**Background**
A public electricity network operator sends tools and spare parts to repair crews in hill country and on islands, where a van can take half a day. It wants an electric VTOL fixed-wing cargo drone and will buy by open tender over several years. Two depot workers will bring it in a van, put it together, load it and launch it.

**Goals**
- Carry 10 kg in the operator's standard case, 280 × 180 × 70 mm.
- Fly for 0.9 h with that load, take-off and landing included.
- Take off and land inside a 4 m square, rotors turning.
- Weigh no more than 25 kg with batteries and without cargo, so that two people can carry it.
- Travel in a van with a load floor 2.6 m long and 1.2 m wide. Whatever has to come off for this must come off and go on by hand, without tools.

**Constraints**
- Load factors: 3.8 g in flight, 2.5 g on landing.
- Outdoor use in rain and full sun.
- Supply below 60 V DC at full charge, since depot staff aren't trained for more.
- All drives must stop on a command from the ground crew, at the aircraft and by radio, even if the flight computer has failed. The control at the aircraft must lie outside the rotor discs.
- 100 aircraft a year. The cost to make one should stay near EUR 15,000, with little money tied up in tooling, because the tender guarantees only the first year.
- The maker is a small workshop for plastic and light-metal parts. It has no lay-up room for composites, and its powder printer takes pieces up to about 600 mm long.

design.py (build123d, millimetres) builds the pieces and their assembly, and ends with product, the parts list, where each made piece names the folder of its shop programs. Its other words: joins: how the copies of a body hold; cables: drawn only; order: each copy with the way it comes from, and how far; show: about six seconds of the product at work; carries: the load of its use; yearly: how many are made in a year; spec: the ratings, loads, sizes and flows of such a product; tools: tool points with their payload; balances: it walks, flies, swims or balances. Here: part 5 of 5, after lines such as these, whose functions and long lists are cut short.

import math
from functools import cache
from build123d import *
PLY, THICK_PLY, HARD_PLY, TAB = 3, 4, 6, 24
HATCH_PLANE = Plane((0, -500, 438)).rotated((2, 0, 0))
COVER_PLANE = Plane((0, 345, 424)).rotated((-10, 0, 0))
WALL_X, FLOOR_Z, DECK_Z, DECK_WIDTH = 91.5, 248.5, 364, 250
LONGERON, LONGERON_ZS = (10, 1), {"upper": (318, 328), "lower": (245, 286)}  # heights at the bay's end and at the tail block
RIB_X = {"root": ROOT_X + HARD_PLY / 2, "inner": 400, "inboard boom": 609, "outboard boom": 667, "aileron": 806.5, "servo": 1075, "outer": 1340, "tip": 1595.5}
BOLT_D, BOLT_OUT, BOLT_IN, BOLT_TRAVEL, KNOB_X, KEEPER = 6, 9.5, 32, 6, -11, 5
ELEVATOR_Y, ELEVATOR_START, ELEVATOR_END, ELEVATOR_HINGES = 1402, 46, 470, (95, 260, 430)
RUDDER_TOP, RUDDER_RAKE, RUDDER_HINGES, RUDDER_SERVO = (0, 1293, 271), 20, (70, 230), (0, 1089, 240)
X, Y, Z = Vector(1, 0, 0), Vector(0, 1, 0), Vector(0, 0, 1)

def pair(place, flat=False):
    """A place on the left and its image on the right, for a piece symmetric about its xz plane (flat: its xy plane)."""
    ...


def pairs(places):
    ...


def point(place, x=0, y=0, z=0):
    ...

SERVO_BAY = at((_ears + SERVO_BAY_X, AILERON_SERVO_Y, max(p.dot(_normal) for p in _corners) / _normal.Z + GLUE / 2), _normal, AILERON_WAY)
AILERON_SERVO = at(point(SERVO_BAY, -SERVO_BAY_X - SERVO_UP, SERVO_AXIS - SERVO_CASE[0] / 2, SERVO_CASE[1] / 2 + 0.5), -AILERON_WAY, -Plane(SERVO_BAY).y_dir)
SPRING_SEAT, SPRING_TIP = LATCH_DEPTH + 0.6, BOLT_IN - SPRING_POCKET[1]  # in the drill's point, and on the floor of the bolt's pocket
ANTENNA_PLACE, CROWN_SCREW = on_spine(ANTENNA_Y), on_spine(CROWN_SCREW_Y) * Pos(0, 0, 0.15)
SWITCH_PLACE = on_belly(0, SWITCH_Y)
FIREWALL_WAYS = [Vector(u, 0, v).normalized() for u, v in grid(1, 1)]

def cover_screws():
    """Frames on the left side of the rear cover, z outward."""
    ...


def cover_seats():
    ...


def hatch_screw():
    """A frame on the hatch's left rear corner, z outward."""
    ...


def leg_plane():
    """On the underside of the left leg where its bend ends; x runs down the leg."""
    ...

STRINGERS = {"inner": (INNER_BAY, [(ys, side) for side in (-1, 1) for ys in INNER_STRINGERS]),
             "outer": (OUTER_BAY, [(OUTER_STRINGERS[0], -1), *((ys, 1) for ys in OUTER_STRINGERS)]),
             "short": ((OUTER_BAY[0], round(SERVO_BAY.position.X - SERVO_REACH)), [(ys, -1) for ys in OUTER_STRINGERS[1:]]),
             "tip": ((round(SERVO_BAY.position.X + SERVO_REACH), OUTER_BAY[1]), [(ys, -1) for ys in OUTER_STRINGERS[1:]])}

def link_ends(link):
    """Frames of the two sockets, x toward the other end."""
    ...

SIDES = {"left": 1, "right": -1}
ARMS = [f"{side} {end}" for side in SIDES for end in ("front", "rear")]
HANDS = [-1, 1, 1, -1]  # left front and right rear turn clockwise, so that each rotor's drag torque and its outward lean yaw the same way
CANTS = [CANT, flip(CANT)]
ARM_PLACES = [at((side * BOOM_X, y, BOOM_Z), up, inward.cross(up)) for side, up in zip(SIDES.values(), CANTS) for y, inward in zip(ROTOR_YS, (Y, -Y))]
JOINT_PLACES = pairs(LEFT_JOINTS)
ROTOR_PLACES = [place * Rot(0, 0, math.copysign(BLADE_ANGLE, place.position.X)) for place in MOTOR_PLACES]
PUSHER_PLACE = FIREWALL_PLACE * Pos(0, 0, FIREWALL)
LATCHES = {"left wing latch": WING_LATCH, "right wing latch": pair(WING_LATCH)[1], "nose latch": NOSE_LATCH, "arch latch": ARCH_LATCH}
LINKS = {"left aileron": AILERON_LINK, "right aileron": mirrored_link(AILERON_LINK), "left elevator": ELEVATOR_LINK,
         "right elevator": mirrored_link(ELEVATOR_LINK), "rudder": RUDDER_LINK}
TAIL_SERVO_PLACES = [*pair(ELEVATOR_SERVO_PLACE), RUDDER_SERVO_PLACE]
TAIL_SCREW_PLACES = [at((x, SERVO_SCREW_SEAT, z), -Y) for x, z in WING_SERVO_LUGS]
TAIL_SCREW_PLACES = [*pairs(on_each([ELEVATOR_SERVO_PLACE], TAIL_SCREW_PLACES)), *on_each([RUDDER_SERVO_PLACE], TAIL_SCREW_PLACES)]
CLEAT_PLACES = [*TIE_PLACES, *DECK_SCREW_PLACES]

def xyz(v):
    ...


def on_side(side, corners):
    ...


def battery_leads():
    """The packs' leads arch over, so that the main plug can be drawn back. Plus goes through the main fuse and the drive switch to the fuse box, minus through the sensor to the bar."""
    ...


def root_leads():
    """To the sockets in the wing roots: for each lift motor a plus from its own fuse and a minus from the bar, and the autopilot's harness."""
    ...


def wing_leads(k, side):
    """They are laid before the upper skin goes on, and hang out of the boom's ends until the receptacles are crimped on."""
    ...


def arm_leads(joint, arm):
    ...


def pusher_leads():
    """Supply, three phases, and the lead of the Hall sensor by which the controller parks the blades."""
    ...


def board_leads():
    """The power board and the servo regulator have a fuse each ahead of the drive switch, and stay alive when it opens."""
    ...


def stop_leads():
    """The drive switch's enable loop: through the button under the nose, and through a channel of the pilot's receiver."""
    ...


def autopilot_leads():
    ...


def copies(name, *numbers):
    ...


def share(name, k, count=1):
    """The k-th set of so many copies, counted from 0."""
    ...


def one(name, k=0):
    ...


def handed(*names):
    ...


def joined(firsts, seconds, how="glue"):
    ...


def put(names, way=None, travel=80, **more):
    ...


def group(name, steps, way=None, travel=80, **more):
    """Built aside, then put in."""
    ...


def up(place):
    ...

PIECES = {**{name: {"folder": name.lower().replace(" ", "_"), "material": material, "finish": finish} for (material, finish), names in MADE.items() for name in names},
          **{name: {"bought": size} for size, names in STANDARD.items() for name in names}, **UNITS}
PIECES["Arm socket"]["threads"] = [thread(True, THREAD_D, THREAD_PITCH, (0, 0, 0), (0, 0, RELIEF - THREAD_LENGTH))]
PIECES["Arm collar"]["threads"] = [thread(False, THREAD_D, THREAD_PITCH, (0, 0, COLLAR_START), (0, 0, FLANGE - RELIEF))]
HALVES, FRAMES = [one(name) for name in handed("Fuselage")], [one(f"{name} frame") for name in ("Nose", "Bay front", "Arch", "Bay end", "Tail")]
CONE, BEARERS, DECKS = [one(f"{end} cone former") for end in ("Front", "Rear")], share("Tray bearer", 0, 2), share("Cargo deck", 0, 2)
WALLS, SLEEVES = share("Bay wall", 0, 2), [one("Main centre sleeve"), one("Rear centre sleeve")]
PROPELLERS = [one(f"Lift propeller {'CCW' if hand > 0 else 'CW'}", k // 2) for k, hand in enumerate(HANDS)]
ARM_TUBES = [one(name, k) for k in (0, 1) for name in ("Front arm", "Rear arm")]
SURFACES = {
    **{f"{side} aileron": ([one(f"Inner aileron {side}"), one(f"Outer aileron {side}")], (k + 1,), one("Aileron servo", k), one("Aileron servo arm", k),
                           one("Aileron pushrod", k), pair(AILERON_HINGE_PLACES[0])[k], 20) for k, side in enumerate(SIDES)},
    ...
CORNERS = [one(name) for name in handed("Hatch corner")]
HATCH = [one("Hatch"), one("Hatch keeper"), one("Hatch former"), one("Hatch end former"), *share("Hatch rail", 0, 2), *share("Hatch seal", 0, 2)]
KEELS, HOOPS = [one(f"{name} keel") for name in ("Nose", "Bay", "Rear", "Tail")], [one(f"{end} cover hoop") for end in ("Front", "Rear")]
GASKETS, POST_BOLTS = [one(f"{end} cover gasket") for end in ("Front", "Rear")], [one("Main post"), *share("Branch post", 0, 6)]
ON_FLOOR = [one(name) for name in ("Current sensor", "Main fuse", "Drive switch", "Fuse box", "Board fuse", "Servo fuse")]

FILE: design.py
# What moves with each latch: bolt, knob, screw
SLIDES = [[one("Latch bolt", k), one(f"{name} latch knob", n), one(f"{name} knob screw, thread lock", n)] for k, (name, n) in enumerate((("Wing", 0), ("Wing", 1), ("Nose", 0), ("Arch", 0)))]


def hinge(name, on, place, **more):
    return {"name": name, "type": "hinge", "on": on, "moves": name, "at": xyz(place.position), "axis": xyz(up(place)), **more}


def mechanism():
    bodies, joints, loops, drives, stops, springs = {"airframe": []}, [], [], [], [], []
    for k, (arm, place) in enumerate(zip(ARMS, ROTOR_PLACES)):
        bodies[f"{arm} rotor"] = [one("Lift motor rotor", k), PROPELLERS[k], one("Clamp plate", k), *share("Hub screw, thread lock", k, 4)]
        joints += [hinge(f"{arm} rotor", "airframe", place)]
        drives += [{"joint": f"{arm} rotor", "by": [one("Lift motor stator", k), one("Lift motor rotor", k)], "rated": 3.5, "peak": 6, "speed": 4100 * 6}]
    bodies["pusher"] = [one(name) for name in ("Pusher motor rotor", "Pusher propeller", "Pusher washer", "Pusher nut", "Spinner", "Spinner screw, thread lock")]
    joints += [hinge("pusher", "airframe", PUSHER_PLACE)]
    drives += [{"joint": "pusher", "by": [one("Pusher motor stator"), one("Pusher motor rotor")], "rated": 2, "peak": 4.2, "speed": 6000 * 6}]
    for k, (name, (parts, hinges, servo, arm, pushrod, axis, travel)) in enumerate(SURFACES.items()):
        output, near, far = LINKS[name]
        bodies[name] = [*parts, *copies("Hinge eye", *hinges), one("Horn insert", k), one("Link ball", 2 * k + 1), one("Link screw, thread lock", 2 * k + 1),
                        *([one("Aileron dowel", k), *share("Hinge wire", k, 2)] if len(parts) > 1 else [])]
        bodies[f"{name} servo"] = [arm, one("Link ball", 2 * k), one("Link screw, thread lock", 2 * k)]
        bodies[f"{name} pushrod"] = [pushrod, *share("Link socket", k, 2)]
        ball = {"type": "ball"} if name == "rudder" else {}  # its hinge is raked against the servo's axis
        joints += [hinge(name, "airframe", axis, range=[-travel, travel]), hinge(f"{name} servo", "airframe", output, range=[-travel - 5, travel + 5]),
                   hinge(f"{name} pushrod", f"{name} servo", near, **ball, **({"range": [-12, 12]} if ball else {}))]
        loops += [{"between": [f"{name} pushrod", name], "at": xyz(far.position), "axis": xyz(up(far)), **ball}]
        peak, speed = (2, 375) if "aileron" in name else (1, 500)
        drives += [{"joint": name, "by": [servo, arm], "rated": peak / 3, "peak": peak, "speed": speed}]
    for k, (name, place) in enumerate(LATCHES.items()):
        bodies[name] = SLIDES[k]
        joints += [{"name": name, "type": "slide", "on": "airframe", "moves": name, "at": xyz(place.position), "axis": xyz(-Plane(place).x_dir), "range": [0, BOLT_TRAVEL]}]
        stops += [{"joint": name, "at": end, "between": [SLIDES[k][1], one("Latch housing", k)]} for end in (0, BOLT_TRAVEL)]
        springs += [{"copy": one("Latch spring", k), "from": ["airframe", xyz(point(place, -SPRING_SEAT))], "to": [name, xyz(point(place, -SPRING_TIP))]}]
    bodies["hatch"] = [*HATCH, *CORNERS, *share("Hatch screw", 0, 2)]
    # Shut, the hatch is held by its two latch bolts; a hand holds it only while it is lifted off, which needs no guide
    joints += [{"name": "hatch", "type": "slide", "on": "airframe", "moves": "hatch", "at": xyz(HATCH_PLANE.origin), "axis": xyz(HATCH_PLANE.z_dir), "range": [0, 120],
                "comes_out": True, "holds_by": "hand", "after": {"nose latch": BOLT_TRAVEL, "arch latch": BOLT_TRAVEL}}]
    return {"bodies": bodies, "joints": joints, "loops": loops, "drives": drives, "stops": stops, "springs": springs}


def wing_ribs(k):
    return [one(f"{name.capitalize()} rib", k) for name in RIB_X]


def wing_webs(k):
    return [one(f"{bay} {spar} web", k) for spar in ("main", "rear") for bay in ("Inner", "Outer")]


def stringers(k, side):
    """Those under the upper skin (side 1) or over the lower (-1) of a wing."""
    return [one(f"{kind.capitalize()} stringer", k * len(lines) + n) for kind, (_, lines) in STRINGERS.items() for n, (_, on) in enumerate(lines) if on == side]


def nose_strips(side):
    return [one(f"{bay} nose strip {side}") for bay in ("Inner", "Middle", "Outer")]


def longerons(side):
    return [one(f"{name.capitalize()} longeron {side}") for name in LONGERON_ZS]


def joins():
    # "glue" is epoxy or methacrylate, but foam tape under electronics and fuse holders
    # The spar caps are also bedded to the skins in filled epoxy, over a gap that varies along the span; that join isn't listed
    found = [*joined(HALVES[:1], HALVES[1:]), *joined([*FRAMES, *CONE, *KEELS, *map(one, ("Spine strip", "Tail block", "Antenna base", "Pitot holder", "Upper fin", "Ventral fin", "Leg saddle", "Leg block"))], HALVES),
             *joined([*WALLS, one("Belly floor")], FRAMES[1::2]), *joined(WALLS, [one("Belly floor"), *SLEEVES]), *joined([one("Leg block")], [one("Belly floor"), *WALLS]),
             *joined([one("Battery tray"), *BEARERS], FRAMES[:2]), *joined([*BEARERS, *share("Battery stop", 0, 2)], [one("Battery tray")]),
             *joined([one("Belly floor")], ON_FLOOR), [one("Arch seal"), FRAMES[2], "glue"], *joined(POST_BOLTS, [one("Bar carrier")]),
             *joined(share("Avionics bearer", 0, 2), [one("Avionics tray"), *FRAMES[3:]]),
             *joined([one("Avionics tray")], FRAMES[3:]), *joined([*HATCH[1:6], *CORNERS], HATCH[:1]), *joined(CORNERS, [HATCH[3]]),
             *([hoop, other, "glue"] for hoop, *others in zip(HOOPS, FRAMES[3:], GASKETS) for other in others), [one("Cover insert", 6), HOOPS[0], "press"],
             *joined([one("Avionics tray")], [one("Telemetry radio"), one("Receiver"), one("Servo regulator"), *share("Tray nut", 0, 4)]),
             *([one(a), one(b), "glue"] for a, b in (("Satellite antenna", "Antenna base"), ("Pitot tube", "Pitot holder"), ("Wear shoe", "Ventral fin"), ("Tail pin", "Tail block"),
                                                     ("Autopilot", "Autopilot plate"), ("Airspeed sensor", "Battery tray"),
                                                     ("Main socket", "Bay front frame"), ("Payload socket", "Bay end frame"))),
             [one("Main plug"), one("Main socket"), "press"], *joined(share("Battery strap", 0, 2), share("Battery", 0, 2), "tie")]
    for k, side in enumerate(SIDES):
        skins, fairing, ledge = [one(f"{skin} wing skin {side}") for skin in ("Lower", "Upper")], one(f"Root fairing {side}"), one(f"Cover ledge {side}")
        found += [*joined([HALVES[k]], [fairing, ledge, one("Sill", k), *longerons(side)]), *joined([fairing], [*SLEEVES, one("Root socket", k), one("Wing tongue", k)]), [CORNERS[k], one("Hatch rail", k), "glue"],
                  *joined([ledge], share("Cover insert", k, 3), "press"), *joined([WALLS[k]], [*share("Deck cleat", k, 2), *share("Deck cleat", k + 2, 2)]), [one("Hatch seal", k), one("Hatch rail", k), "glue"],
                  *joined([one("Leg shoe", k)], [one("Leg bow"), one("Foot", k)]),
                  *joined(skins[:1], [skins[1], one("Servo frame", k), *stringers(k, -1)]), *joined(skins[1:], [one(f"Rear cuff {side}"), *stringers(k, 1)]),
                  *joined(skins, [*wing_ribs(k), *wing_webs(k)[2:], *nose_strips(side), one(f"Front cuff {side}")]), *joined(share("Spar cap", k, 2), wing_webs(k)[:2]),
                  *joined([one("Main wing sleeve", k)], [*wing_ribs(k)[:3], *share("Spar block", k, 2)]), *joined([one("Root plug", k), one("Rear joiner seat", k)], [one("Root rib", k)]),
                  *([one("Spar block", 2 * k + n), other, "glue"] for n in (0, 1) for other in (wing_ribs(k)[2 * n], one("Inner main web", k))),
                  [one("Rear joiner seat", k), one("Inner rear web", k), "glue"], *joined(share("Hinge block", k, 3), [one("Outer rear web", k)]),
                  *joined([one("Boom centre", k)], [*share("Boom saddle", k, 2), *share("Arm socket", k, 2), one("Large grommet", k), one("Small grommet", k), one(f"Front cuff {side}")]),
                  *joined(wing_ribs(k)[:3], wing_webs(k)[::2]), *joined(wing_ribs(k)[3:], wing_webs(k)[1::2]), *joined(wing_ribs(k)[1:-1], share("Spar cap", k, 2)),
                  *([one(name, 2 * k + n), wing_ribs(k)[2 + n], "glue"] for name in ("Boom saddle", "Boom dowel") for n in (0, 1)),
                  *joined([one("Aileron dowel", k)], SURFACES[f"{side} aileron"][0]), [*SURFACES[f"{side} aileron"][0], "glue"],
                  *([wire, half, "glue"] for wire, half in zip(share("Hinge wire", k, 2), SURFACES[f"{side} aileron"][0])),
                  *([eye, carrier, "glue"] for eye, carrier in zip(share("Wire hinge eye", k, 2), share("Hinge block", k, 3)[::2]))]
    for k, tube_copy in enumerate(ARM_TUBES):
        found += [*joined([tube_copy], [one("Arm spigot", k), one("Motor mount", k), one("Pod top", k)]), *joined([one("Arm socket", k)], [one("Arm receptacle", k), *share("Clocking pin", k, 2)]),
                  [one("Arm plug", k), one("Arm spigot", k), "glue"], *([one("Deck insert", n), one("Deck cleat", n), "press"] for n in (k, k + 4))]
    carriers = [*share("Hinge block", 0, 6)[1::3], *(one(name) for name in handed("Tailplane") for _ in ELEVATOR_HINGES), *(one("Ventral fin") for _ in RUDDER_HINGES)]
    found += [[one("Hinge fork", n), carrier, "glue"] for n, carrier in enumerate(carriers)]
    for k, (parts, hinges, _, _, pushrod, *_) in enumerate(SURFACES.values()):
        found += [*([f"Hinge eye-{n}", parts[-1], "glue"] for n in hinges),
                  *joined([pushrod], share("Link socket", k, 2)), [one("Horn insert", k), parts[0], "press"]]
    return found


def latch_steps(k):
    place = Plane(list(LATCHES.values())[k])
    return [put(one("Latch housing", k)), put(one("Latch spring", k), place.x_dir), put(one("Latch bolt", k), place.x_dir)]


def surface_steps(name):
    """A control surface with its hinges goes on from behind; then its linkage is screwed on."""
    k, (parts, hinges, _, _, pushrod, axis, _) = list(SURFACES).index(name), SURFACES[name]
    aft, ball, span = Plane(axis).x_dir, up(LINKS[name][1]), up(axis)
    halves = [put(one("Aileron dowel", k), span), put(parts[1], span)] if len(parts) > 1 else []
    surface = [put(parts[0]), *halves, put(one("Horn insert", k), ball, 10), *(put([f"Hinge fork-{n}", f"Hinge eye-{n}"], -aft, 30) for n in hinges)]
    if halves:
        for n, (wire, eye) in enumerate(zip(share("Hinge wire", k, 2), share("Wire hinge eye", k, 2))):
            surface += group(f"{name} sliding hinge {n + 1}", [put(wire), put(eye, span, 20)], -aft, 30)
    along = Plane(link_ends(LINKS[name])[0]).x_dir
    link = [put(pushrod), *(put([one("Link socket", 2 * k + end), one("Link ball", 2 * k + end)], along * way, 20) for end, way in ((0, -1), (1, 1)))]
    return [*group(name, surface, aft, 120), *group(f"{name} link", link, ball, 8), put(share("Link screw, thread lock", k, 2), ball, 12)]


def knob_steps(k):
    return [put(copy, Z, 40) for copy in SLIDES[k][1:]]


def wing_frame_steps(k, side):
    """The frame is built round its boom, and wired while it is open."""
    out, inboard = X * SIDES[side], Plane(JOINT_PLACES[2 * k]).x_dir
    root = [*latch_steps(k), put(one("Root rib", k), -out), put([*share("Wing latch screw, thread lock", k, 2), one("Root plug", k)], -out), put(one("Rear joiner seat", k), out)]
    steps = [put(one("Boom centre", k)), put(one("Large grommet", k), inboard), put(one("Small grommet", k), -inboard)]
    for n, (rib_copy, way) in enumerate(zip(wing_ribs(k)[2:4], (-out, out))):
        steps += [*group(f"{side} boom rib {n + 1}", [put(one("Boom saddle", 2 * k + n)), put(rib_copy, way), put(share("Saddle screw", 2 * k + n, 4), way)], way),
                  put(one("Boom dowel", 2 * k + n), way, 30), put(wing_webs(k)[n::2], way, 30)]
    return steps + [put([wing_ribs(k)[1], *wing_ribs(k)[4:]], Z), put(share("Hinge block", k, 3), -Y, 30), *group(f"{side} root rib", root, -out), put(share("Spar block", k, 2), Z),
                    put(one("Main wing sleeve", k), -out, 450), put([one("Spar cap", 2 * k), *stringers(k, -1)], -Z), put([one("Spar cap", 2 * k + 1), *stringers(k, 1)], Z)]


def wing_steps(k, side):
    bay, aileron = pair(SERVO_BAY)[k], f"{side} aileron"
    servo = [put(one("Aileron servo cover", k)), put([one("Aileron servo", k), one("Aileron servo arm", k)], up(bay)), put(share("Servo ear screw", k, 4), up(pair(AILERON_SERVO)[k]), 12)]
    steps = [put(one(f"Lower wing skin {side}")), put([one("Servo frame", k), *nose_strips(side)], Z), *group(f"{side} wing frame", wing_frame_steps(k, side), Z),
             put(one("Servo plug", k), Z), put(one(f"Upper wing skin {side}"), Z), *knob_steps(k), put(one(f"Front cuff {side}"), -Y, 120)]
    for n in (2 * k, 2 * k + 1):
        joint = Plane(JOINT_PLACES[n])
        steps += [put(one("Arm socket", n), joint.z_dir, 100), put(one("Arm receptacle", n), joint.z_dir), put(share("Clocking pin", n, 2), joint.x_dir, 15),
                  put(one("Clocking screw, thread lock", n), CANTS[k], 12)]
    return steps + [put(one(f"Rear cuff {side}"), Z), *group(f"{side} aileron servo", servo, -up(bay)), put(share("Servo cover screw", k, 4), -up(bay)), *surface_steps(aileron)]


def arm_steps(k):
    outward, top = up(JOINT_PLACES[k]), up(ARM_PLACES[k])
    spigot = [put(one("Arm spigot", k)), put(one("O-ring", k), -outward), put(one("Arm plug", k), -outward)]
    motor = [one("Lift motor base", k), one("Lift motor stator", k), *share("Lift motor bearing", k, 2), one("Lift motor rotor", k)]
    collar = [put(one("Arm collar", k)), put(one("Collar O-ring", k), outward)]
    return [put(ARM_TUBES[k]), *group(f"{ARMS[k]} collar", collar, -outward), *group(f"{ARMS[k]} spigot", spigot, -outward, 140), put(one("Motor mount", k), outward),
            put(share("Clocking screw, thread lock", k + 2, 2), top, 12),
            put(one("Pod top", k), top), put(motor, top), put(share("Motor screw, thread lock", k, 4), -top), put(one("Lift speed controller", k), -top),
            put(share("Controller screw, thread lock", k, 2), -top), put(one("Pod bottom", k), -top), put(share("Pod screw, thread lock", k, 2), -top)]


def tail_steps(k, surface, cover, name):
    way = up(TAIL_SCREW_PLACES[2 * k])
    return [put(surface), put(one("Servo plug", k + 2), up(TAIL_SERVO_PLACES[k])), put([one("Tail servo", k), one("Tail servo arm", k)], way), put(cover, way), put(share("Tail servo screw", k, 2), way), *surface_steps(name)]


def skeleton_steps():
    bars = [put(one("Bar carrier")), put(POST_BOLTS, Z), put(one("Bus bar"), Z), put([one("Large terminal"), *share("Small terminal", 0, 6)], Z),
            put([one("Main post nut"), *share("Branch post nut", 0, 6)], Z), put(one("Bar lid"), Z), put(share("Carrier screw", 1, 2), Z)]
    tray = [put(one("Avionics tray")), put(share("Avionics bearer", 0, 2), -Z),
            put([*share("Damper", 0, 4), *share("Standoff", 0, 4), one("Pusher speed controller"), one("Telemetry radio"), one("Receiver"), one("Servo regulator")], Z),
            put(share("Tray screw", 0, 4), Z), put([*share("Damper nut, thread lock", 0, 4), *share("Board screw, thread lock", 0, 4), *share("Tray nut", 0, 4)], -Z),
            put([one("Autopilot plate"), one("Power board")], Z), put([*share("Damper nut, thread lock", 1, 4), *share("Board screw, thread lock", 1, 4), one("Autopilot")], Z)]
    steps = [put(one("Belly floor")), *group("leg block", [put(one("Leg block")), put(share("Leg nut", 0, 4), Z)], -Z), *group("bus bar", bars, Z),
             put(share("Carrier screw", 0, 2), -Z), put(ON_FLOOR, Z), put(WALLS, Z, 150)]
    for k in range(len(CLEAT_PLACES)):
        steps += group(f"cleat {k + 1}", [put(one("Deck cleat", k)), put(one("Deck insert", k), Z)], Z)
    for k, frame, way in ((2, FRAMES[0], -Y), (3, FRAMES[2], Y)):
        steps += [{"group": f"latch frame {k - 1}", "steps": [*latch_steps(k), put(frame, -way), put(share("Hatch latch screw, thread lock", k - 2, 2), -way)]}]
    return steps + [put(FRAMES[1], -Y), put(FRAMES[3], Y), put(one("Main socket"), -Y), put(DECKS, Z, 150), put(one("Payload socket"), -Y, 30),
                    put([*share("Tie-down", 0, 4), *share("Deck screw, locking patch", 0, 4)], Z), put(BEARERS, -Y), put(one("Battery tray"), -Y), put("@latch frame 1", -Y), put(one("Airspeed sensor"), -Z),
                    *group("avionics", tray, Y), put(FRAMES[4], Y), put(share("Sill", 0, 2), Z), put("@latch frame 2", Z), put(one("Arch seal"), -Y),
                    put(share("Battery stop", 0, 2), Z, 30), put(HOOPS, Z), put(one("Cover insert", 6), up(CROWN_SCREW), 12), put(GASKETS, COVER_PLANE.z_dir, 120),
                    *(put(keel, -Z) for keel in KEELS), put(one("Arming switch"), -up(SWITCH_PLACE), 30), put(one("Switch nut"), up(SWITCH_PLACE), 30),
                    put(CONE, Z, 120), put(one("Spine strip"), Z), *(put(longerons(side), X * way) for side, way in SIDES.items())]


def order():
    def half(k, side):
        return [put(HALVES[k]), *group(f"{side} ledge", [put(one(f"Cover ledge {side}")), *(put(one("Cover insert", 3 * k + n), up(pairs(cover_screws())[3 * k + n])) for n in range(3))], X * -SIDES[side], 200)]

    def drawn_back(*numbers):
        return {copy: xyz(Plane(list(LATCHES.values())[k]).x_dir * -BOLT_TRAVEL) for k in numbers for copy in SLIDES[k]}

    pusher = [put(one("Firewall")), put([one("Pusher motor base"), one("Pusher motor stator"), *share("Pusher motor bearing", 0, 2), one("Pusher motor rotor")], Y),
              put(share("Pusher screw, thread lock", 0, 4), -Y)]
    legs = [put(one("Leg bow")), *(step for k, side in enumerate(SIDES.values()) for step in (put(one("Leg shoe", k), on_side(side, [leg_plane().x_dir])[0]), put(one("Foot", k), -Z)))]
    hatch = [put(HATCH[0]), put(HATCH[1:4], -Z), put(CORNERS, -Z), *(put(one("Hatch screw", k), up(seat), 15) for k, seat in enumerate(pair(hatch_screw()))),
             put(HATCH[4:6], -HATCH_PLANE.z_dir), put(HATCH[6:], -HATCH_PLANE.z_dir)]
    steps = [*half(0, "left"), put(one("Tail block"), -X), *group("skeleton", skeleton_steps(), -X, 400), *group("right half", half(1, "right"), -X, 400),
             put(SLEEVES, X, 400), put(one("Tail pin"), X, 120), *knob_steps(2), *knob_steps(3)]
    steps += [put([one("Antenna base"), one("Upper fin"), one("Pitot holder")], Z, 170), put(one("Satellite antenna"), Z), put(one("Pitot tube"), -Y, 100),
              *group("ventral fin", [*tail_steps(2, one("Ventral fin"), one("Rudder servo cover"), "rudder"), put(one("Wear shoe"), -Z)], -Z, 100),
              put(one("Leg saddle"), -Z), *group("legs", legs, -Z), put(share("Leg bolt, thread lock", 0, 4), -Z),
              *group("pusher unit", pusher, Y), *(put(one("Firewall screw, locking patch", k), way, 12) for k, way in enumerate(FIREWALL_WAYS)),
              put([one("Main joiner"), one("Rear joiner")], X, 850), put(one("Tail rod"), X, 220)]
    for k, side in enumerate(SIDES):
        out = X * SIDES[side]
        # The fairing is latched to its wing while it is bonded to the fuselage, so that tongue, root socket and sleeves take their places from the wing
        fairing = [put(one(f"Root fairing {side}")), put(one("Wing tongue", k), -out), put(one("Root socket", k), out)]
        steps += [*group(f"{side} wing", [*wing_steps(k, side), *group(f"{side} fairing", fairing, -out, aside=drawn_back(k))], out, 480),
                  *group(f"{side} tailplane", tail_steps(k, one(f"Tailplane {side}"), one(f"Elevator servo cover {side}"), f"{side} elevator"), out, 160), put(one("Tailplane screw, locking patch", k), -Z)]
    for k, arm in enumerate(ARMS):
        top = up(ARM_PLACES[k])
        steps += [*group(f"{arm} arm", arm_steps(k), up(JOINT_PLACES[k])), put(PROPELLERS[k], top), put(one("Clamp plate", k), top), put(share("Hub screw, thread lock", k, 4), top)]
    return steps + [*(put(one(name), Y) for name in ("Pusher propeller", "Pusher washer", "Pusher nut", "Spinner", "Spinner screw, thread lock")),
                    put(share("Battery", 0, 2), Z, 250), put(share("Battery strap", 0, 2), in_place="threaded"),
                    put(one("Main plug"), path=[[0, -20, 0], [0, 0, 200]]), put(one("Rear cover"), COVER_PLANE.z_dir),
                    *(put(one("Cover screw, locking patch", k), up(seat), 12) for k, seat in enumerate(cover_seats())), *group("hatch", hatch, HATCH_PLANE.z_dir, 120, aside=drawn_back(2, 3))]


def spin(turns):
    return {f"{arm} rotor": 360 * turns * hand for arm, hand in zip(ARMS, HANDS)}


def steer(roll, pitch, yaw):
    return {"left aileron": roll, "right aileron": roll, "left elevator": pitch, "right elevator": -pitch, "rudder": yaw}


product = {
    "name": "VTOL fixed-wing cargo drone", "yearly": 100, "pieces": PIECES, **mechanism(), "joins": joins(), "order": order(),
    #   plus through the 200 A fuse and the drive switch to the fuse box, minus through the current sensor to the bus bar.
    #   Ahead of the drive switch: a 7.5 A fuse for the power board and a 5 A fuse for the servo regulator.
    #   From the board: 5 V 1.5 A twice for the autopilot, 12 V 2 A for the payload socket, 7.4 V 3 A for the regulator's backup input. From the regulator: 7.4 V 20 A.
    # Stop: the latching button under the nose, outside all rotor discs, and a channel of the pilot's receiver each open the drive switch, which cuts all five drives without the autopilot.
    # Lift motors: each has its 100 A controller in the pod and its own 60 A fuse, fed by 6 mm2 through root plug, boom and arm plug, with a twisted signal and ground pair from the autopilot.
    # Pusher: its controller on the avionics tray, 6 mm2 from its own 60 A fuse; three phases and the Hall index's lead run down the tail cone.
    # Servos: 12 A together at stall, from the regulator through the autopilot's rail; ailerons by the root harness, elevators and rudder by leads down the tail cone.
    # Inputs of the autopilot: current sensor (by the power board), airspeed sensor, satellite antenna, radio and receiver.
    "cables": [*battery_leads(), *root_leads(), *wing_leads(0, 1), *wing_leads(1, -1), *(c for joint, arm in zip(JOINT_PLACES, ARM_PLACES) for c in arm_leads(joint, arm)),
               *pusher_leads(), *board_leads(), *stop_leads(), *autopilot_leads()],
    "balances": True,
    "tools": [{"on": DECKS[1], "at": [0, 105, DECK_Z + THICK_PLY / 2], "payload_kg": 10}],
    "carries": [{"on": DECKS, "newtons": 98}],
    "spec": {"grams": 22000, "volts": 44.4, "watts": 1400, "run_hours": 0.9, "use": "outdoor"},
    "show": [{"move": steer(18, 22, 22), "seconds": 0.7}, {"move": steer(-18, -22, -22), "seconds": 0.9}, {"move": {**steer(0, 0, 0), **spin(1)}, "seconds": 0.7},
             {"move": spin(5), "seconds": 1.3, "steady": True}, {"move": {**spin(9), "pusher": -1440}, "seconds": 1.3, "steady": True},
             {"move": {**steer(12, 8, 8), "pusher": -3240}, "seconds": 1.3, "steady": True}],
}
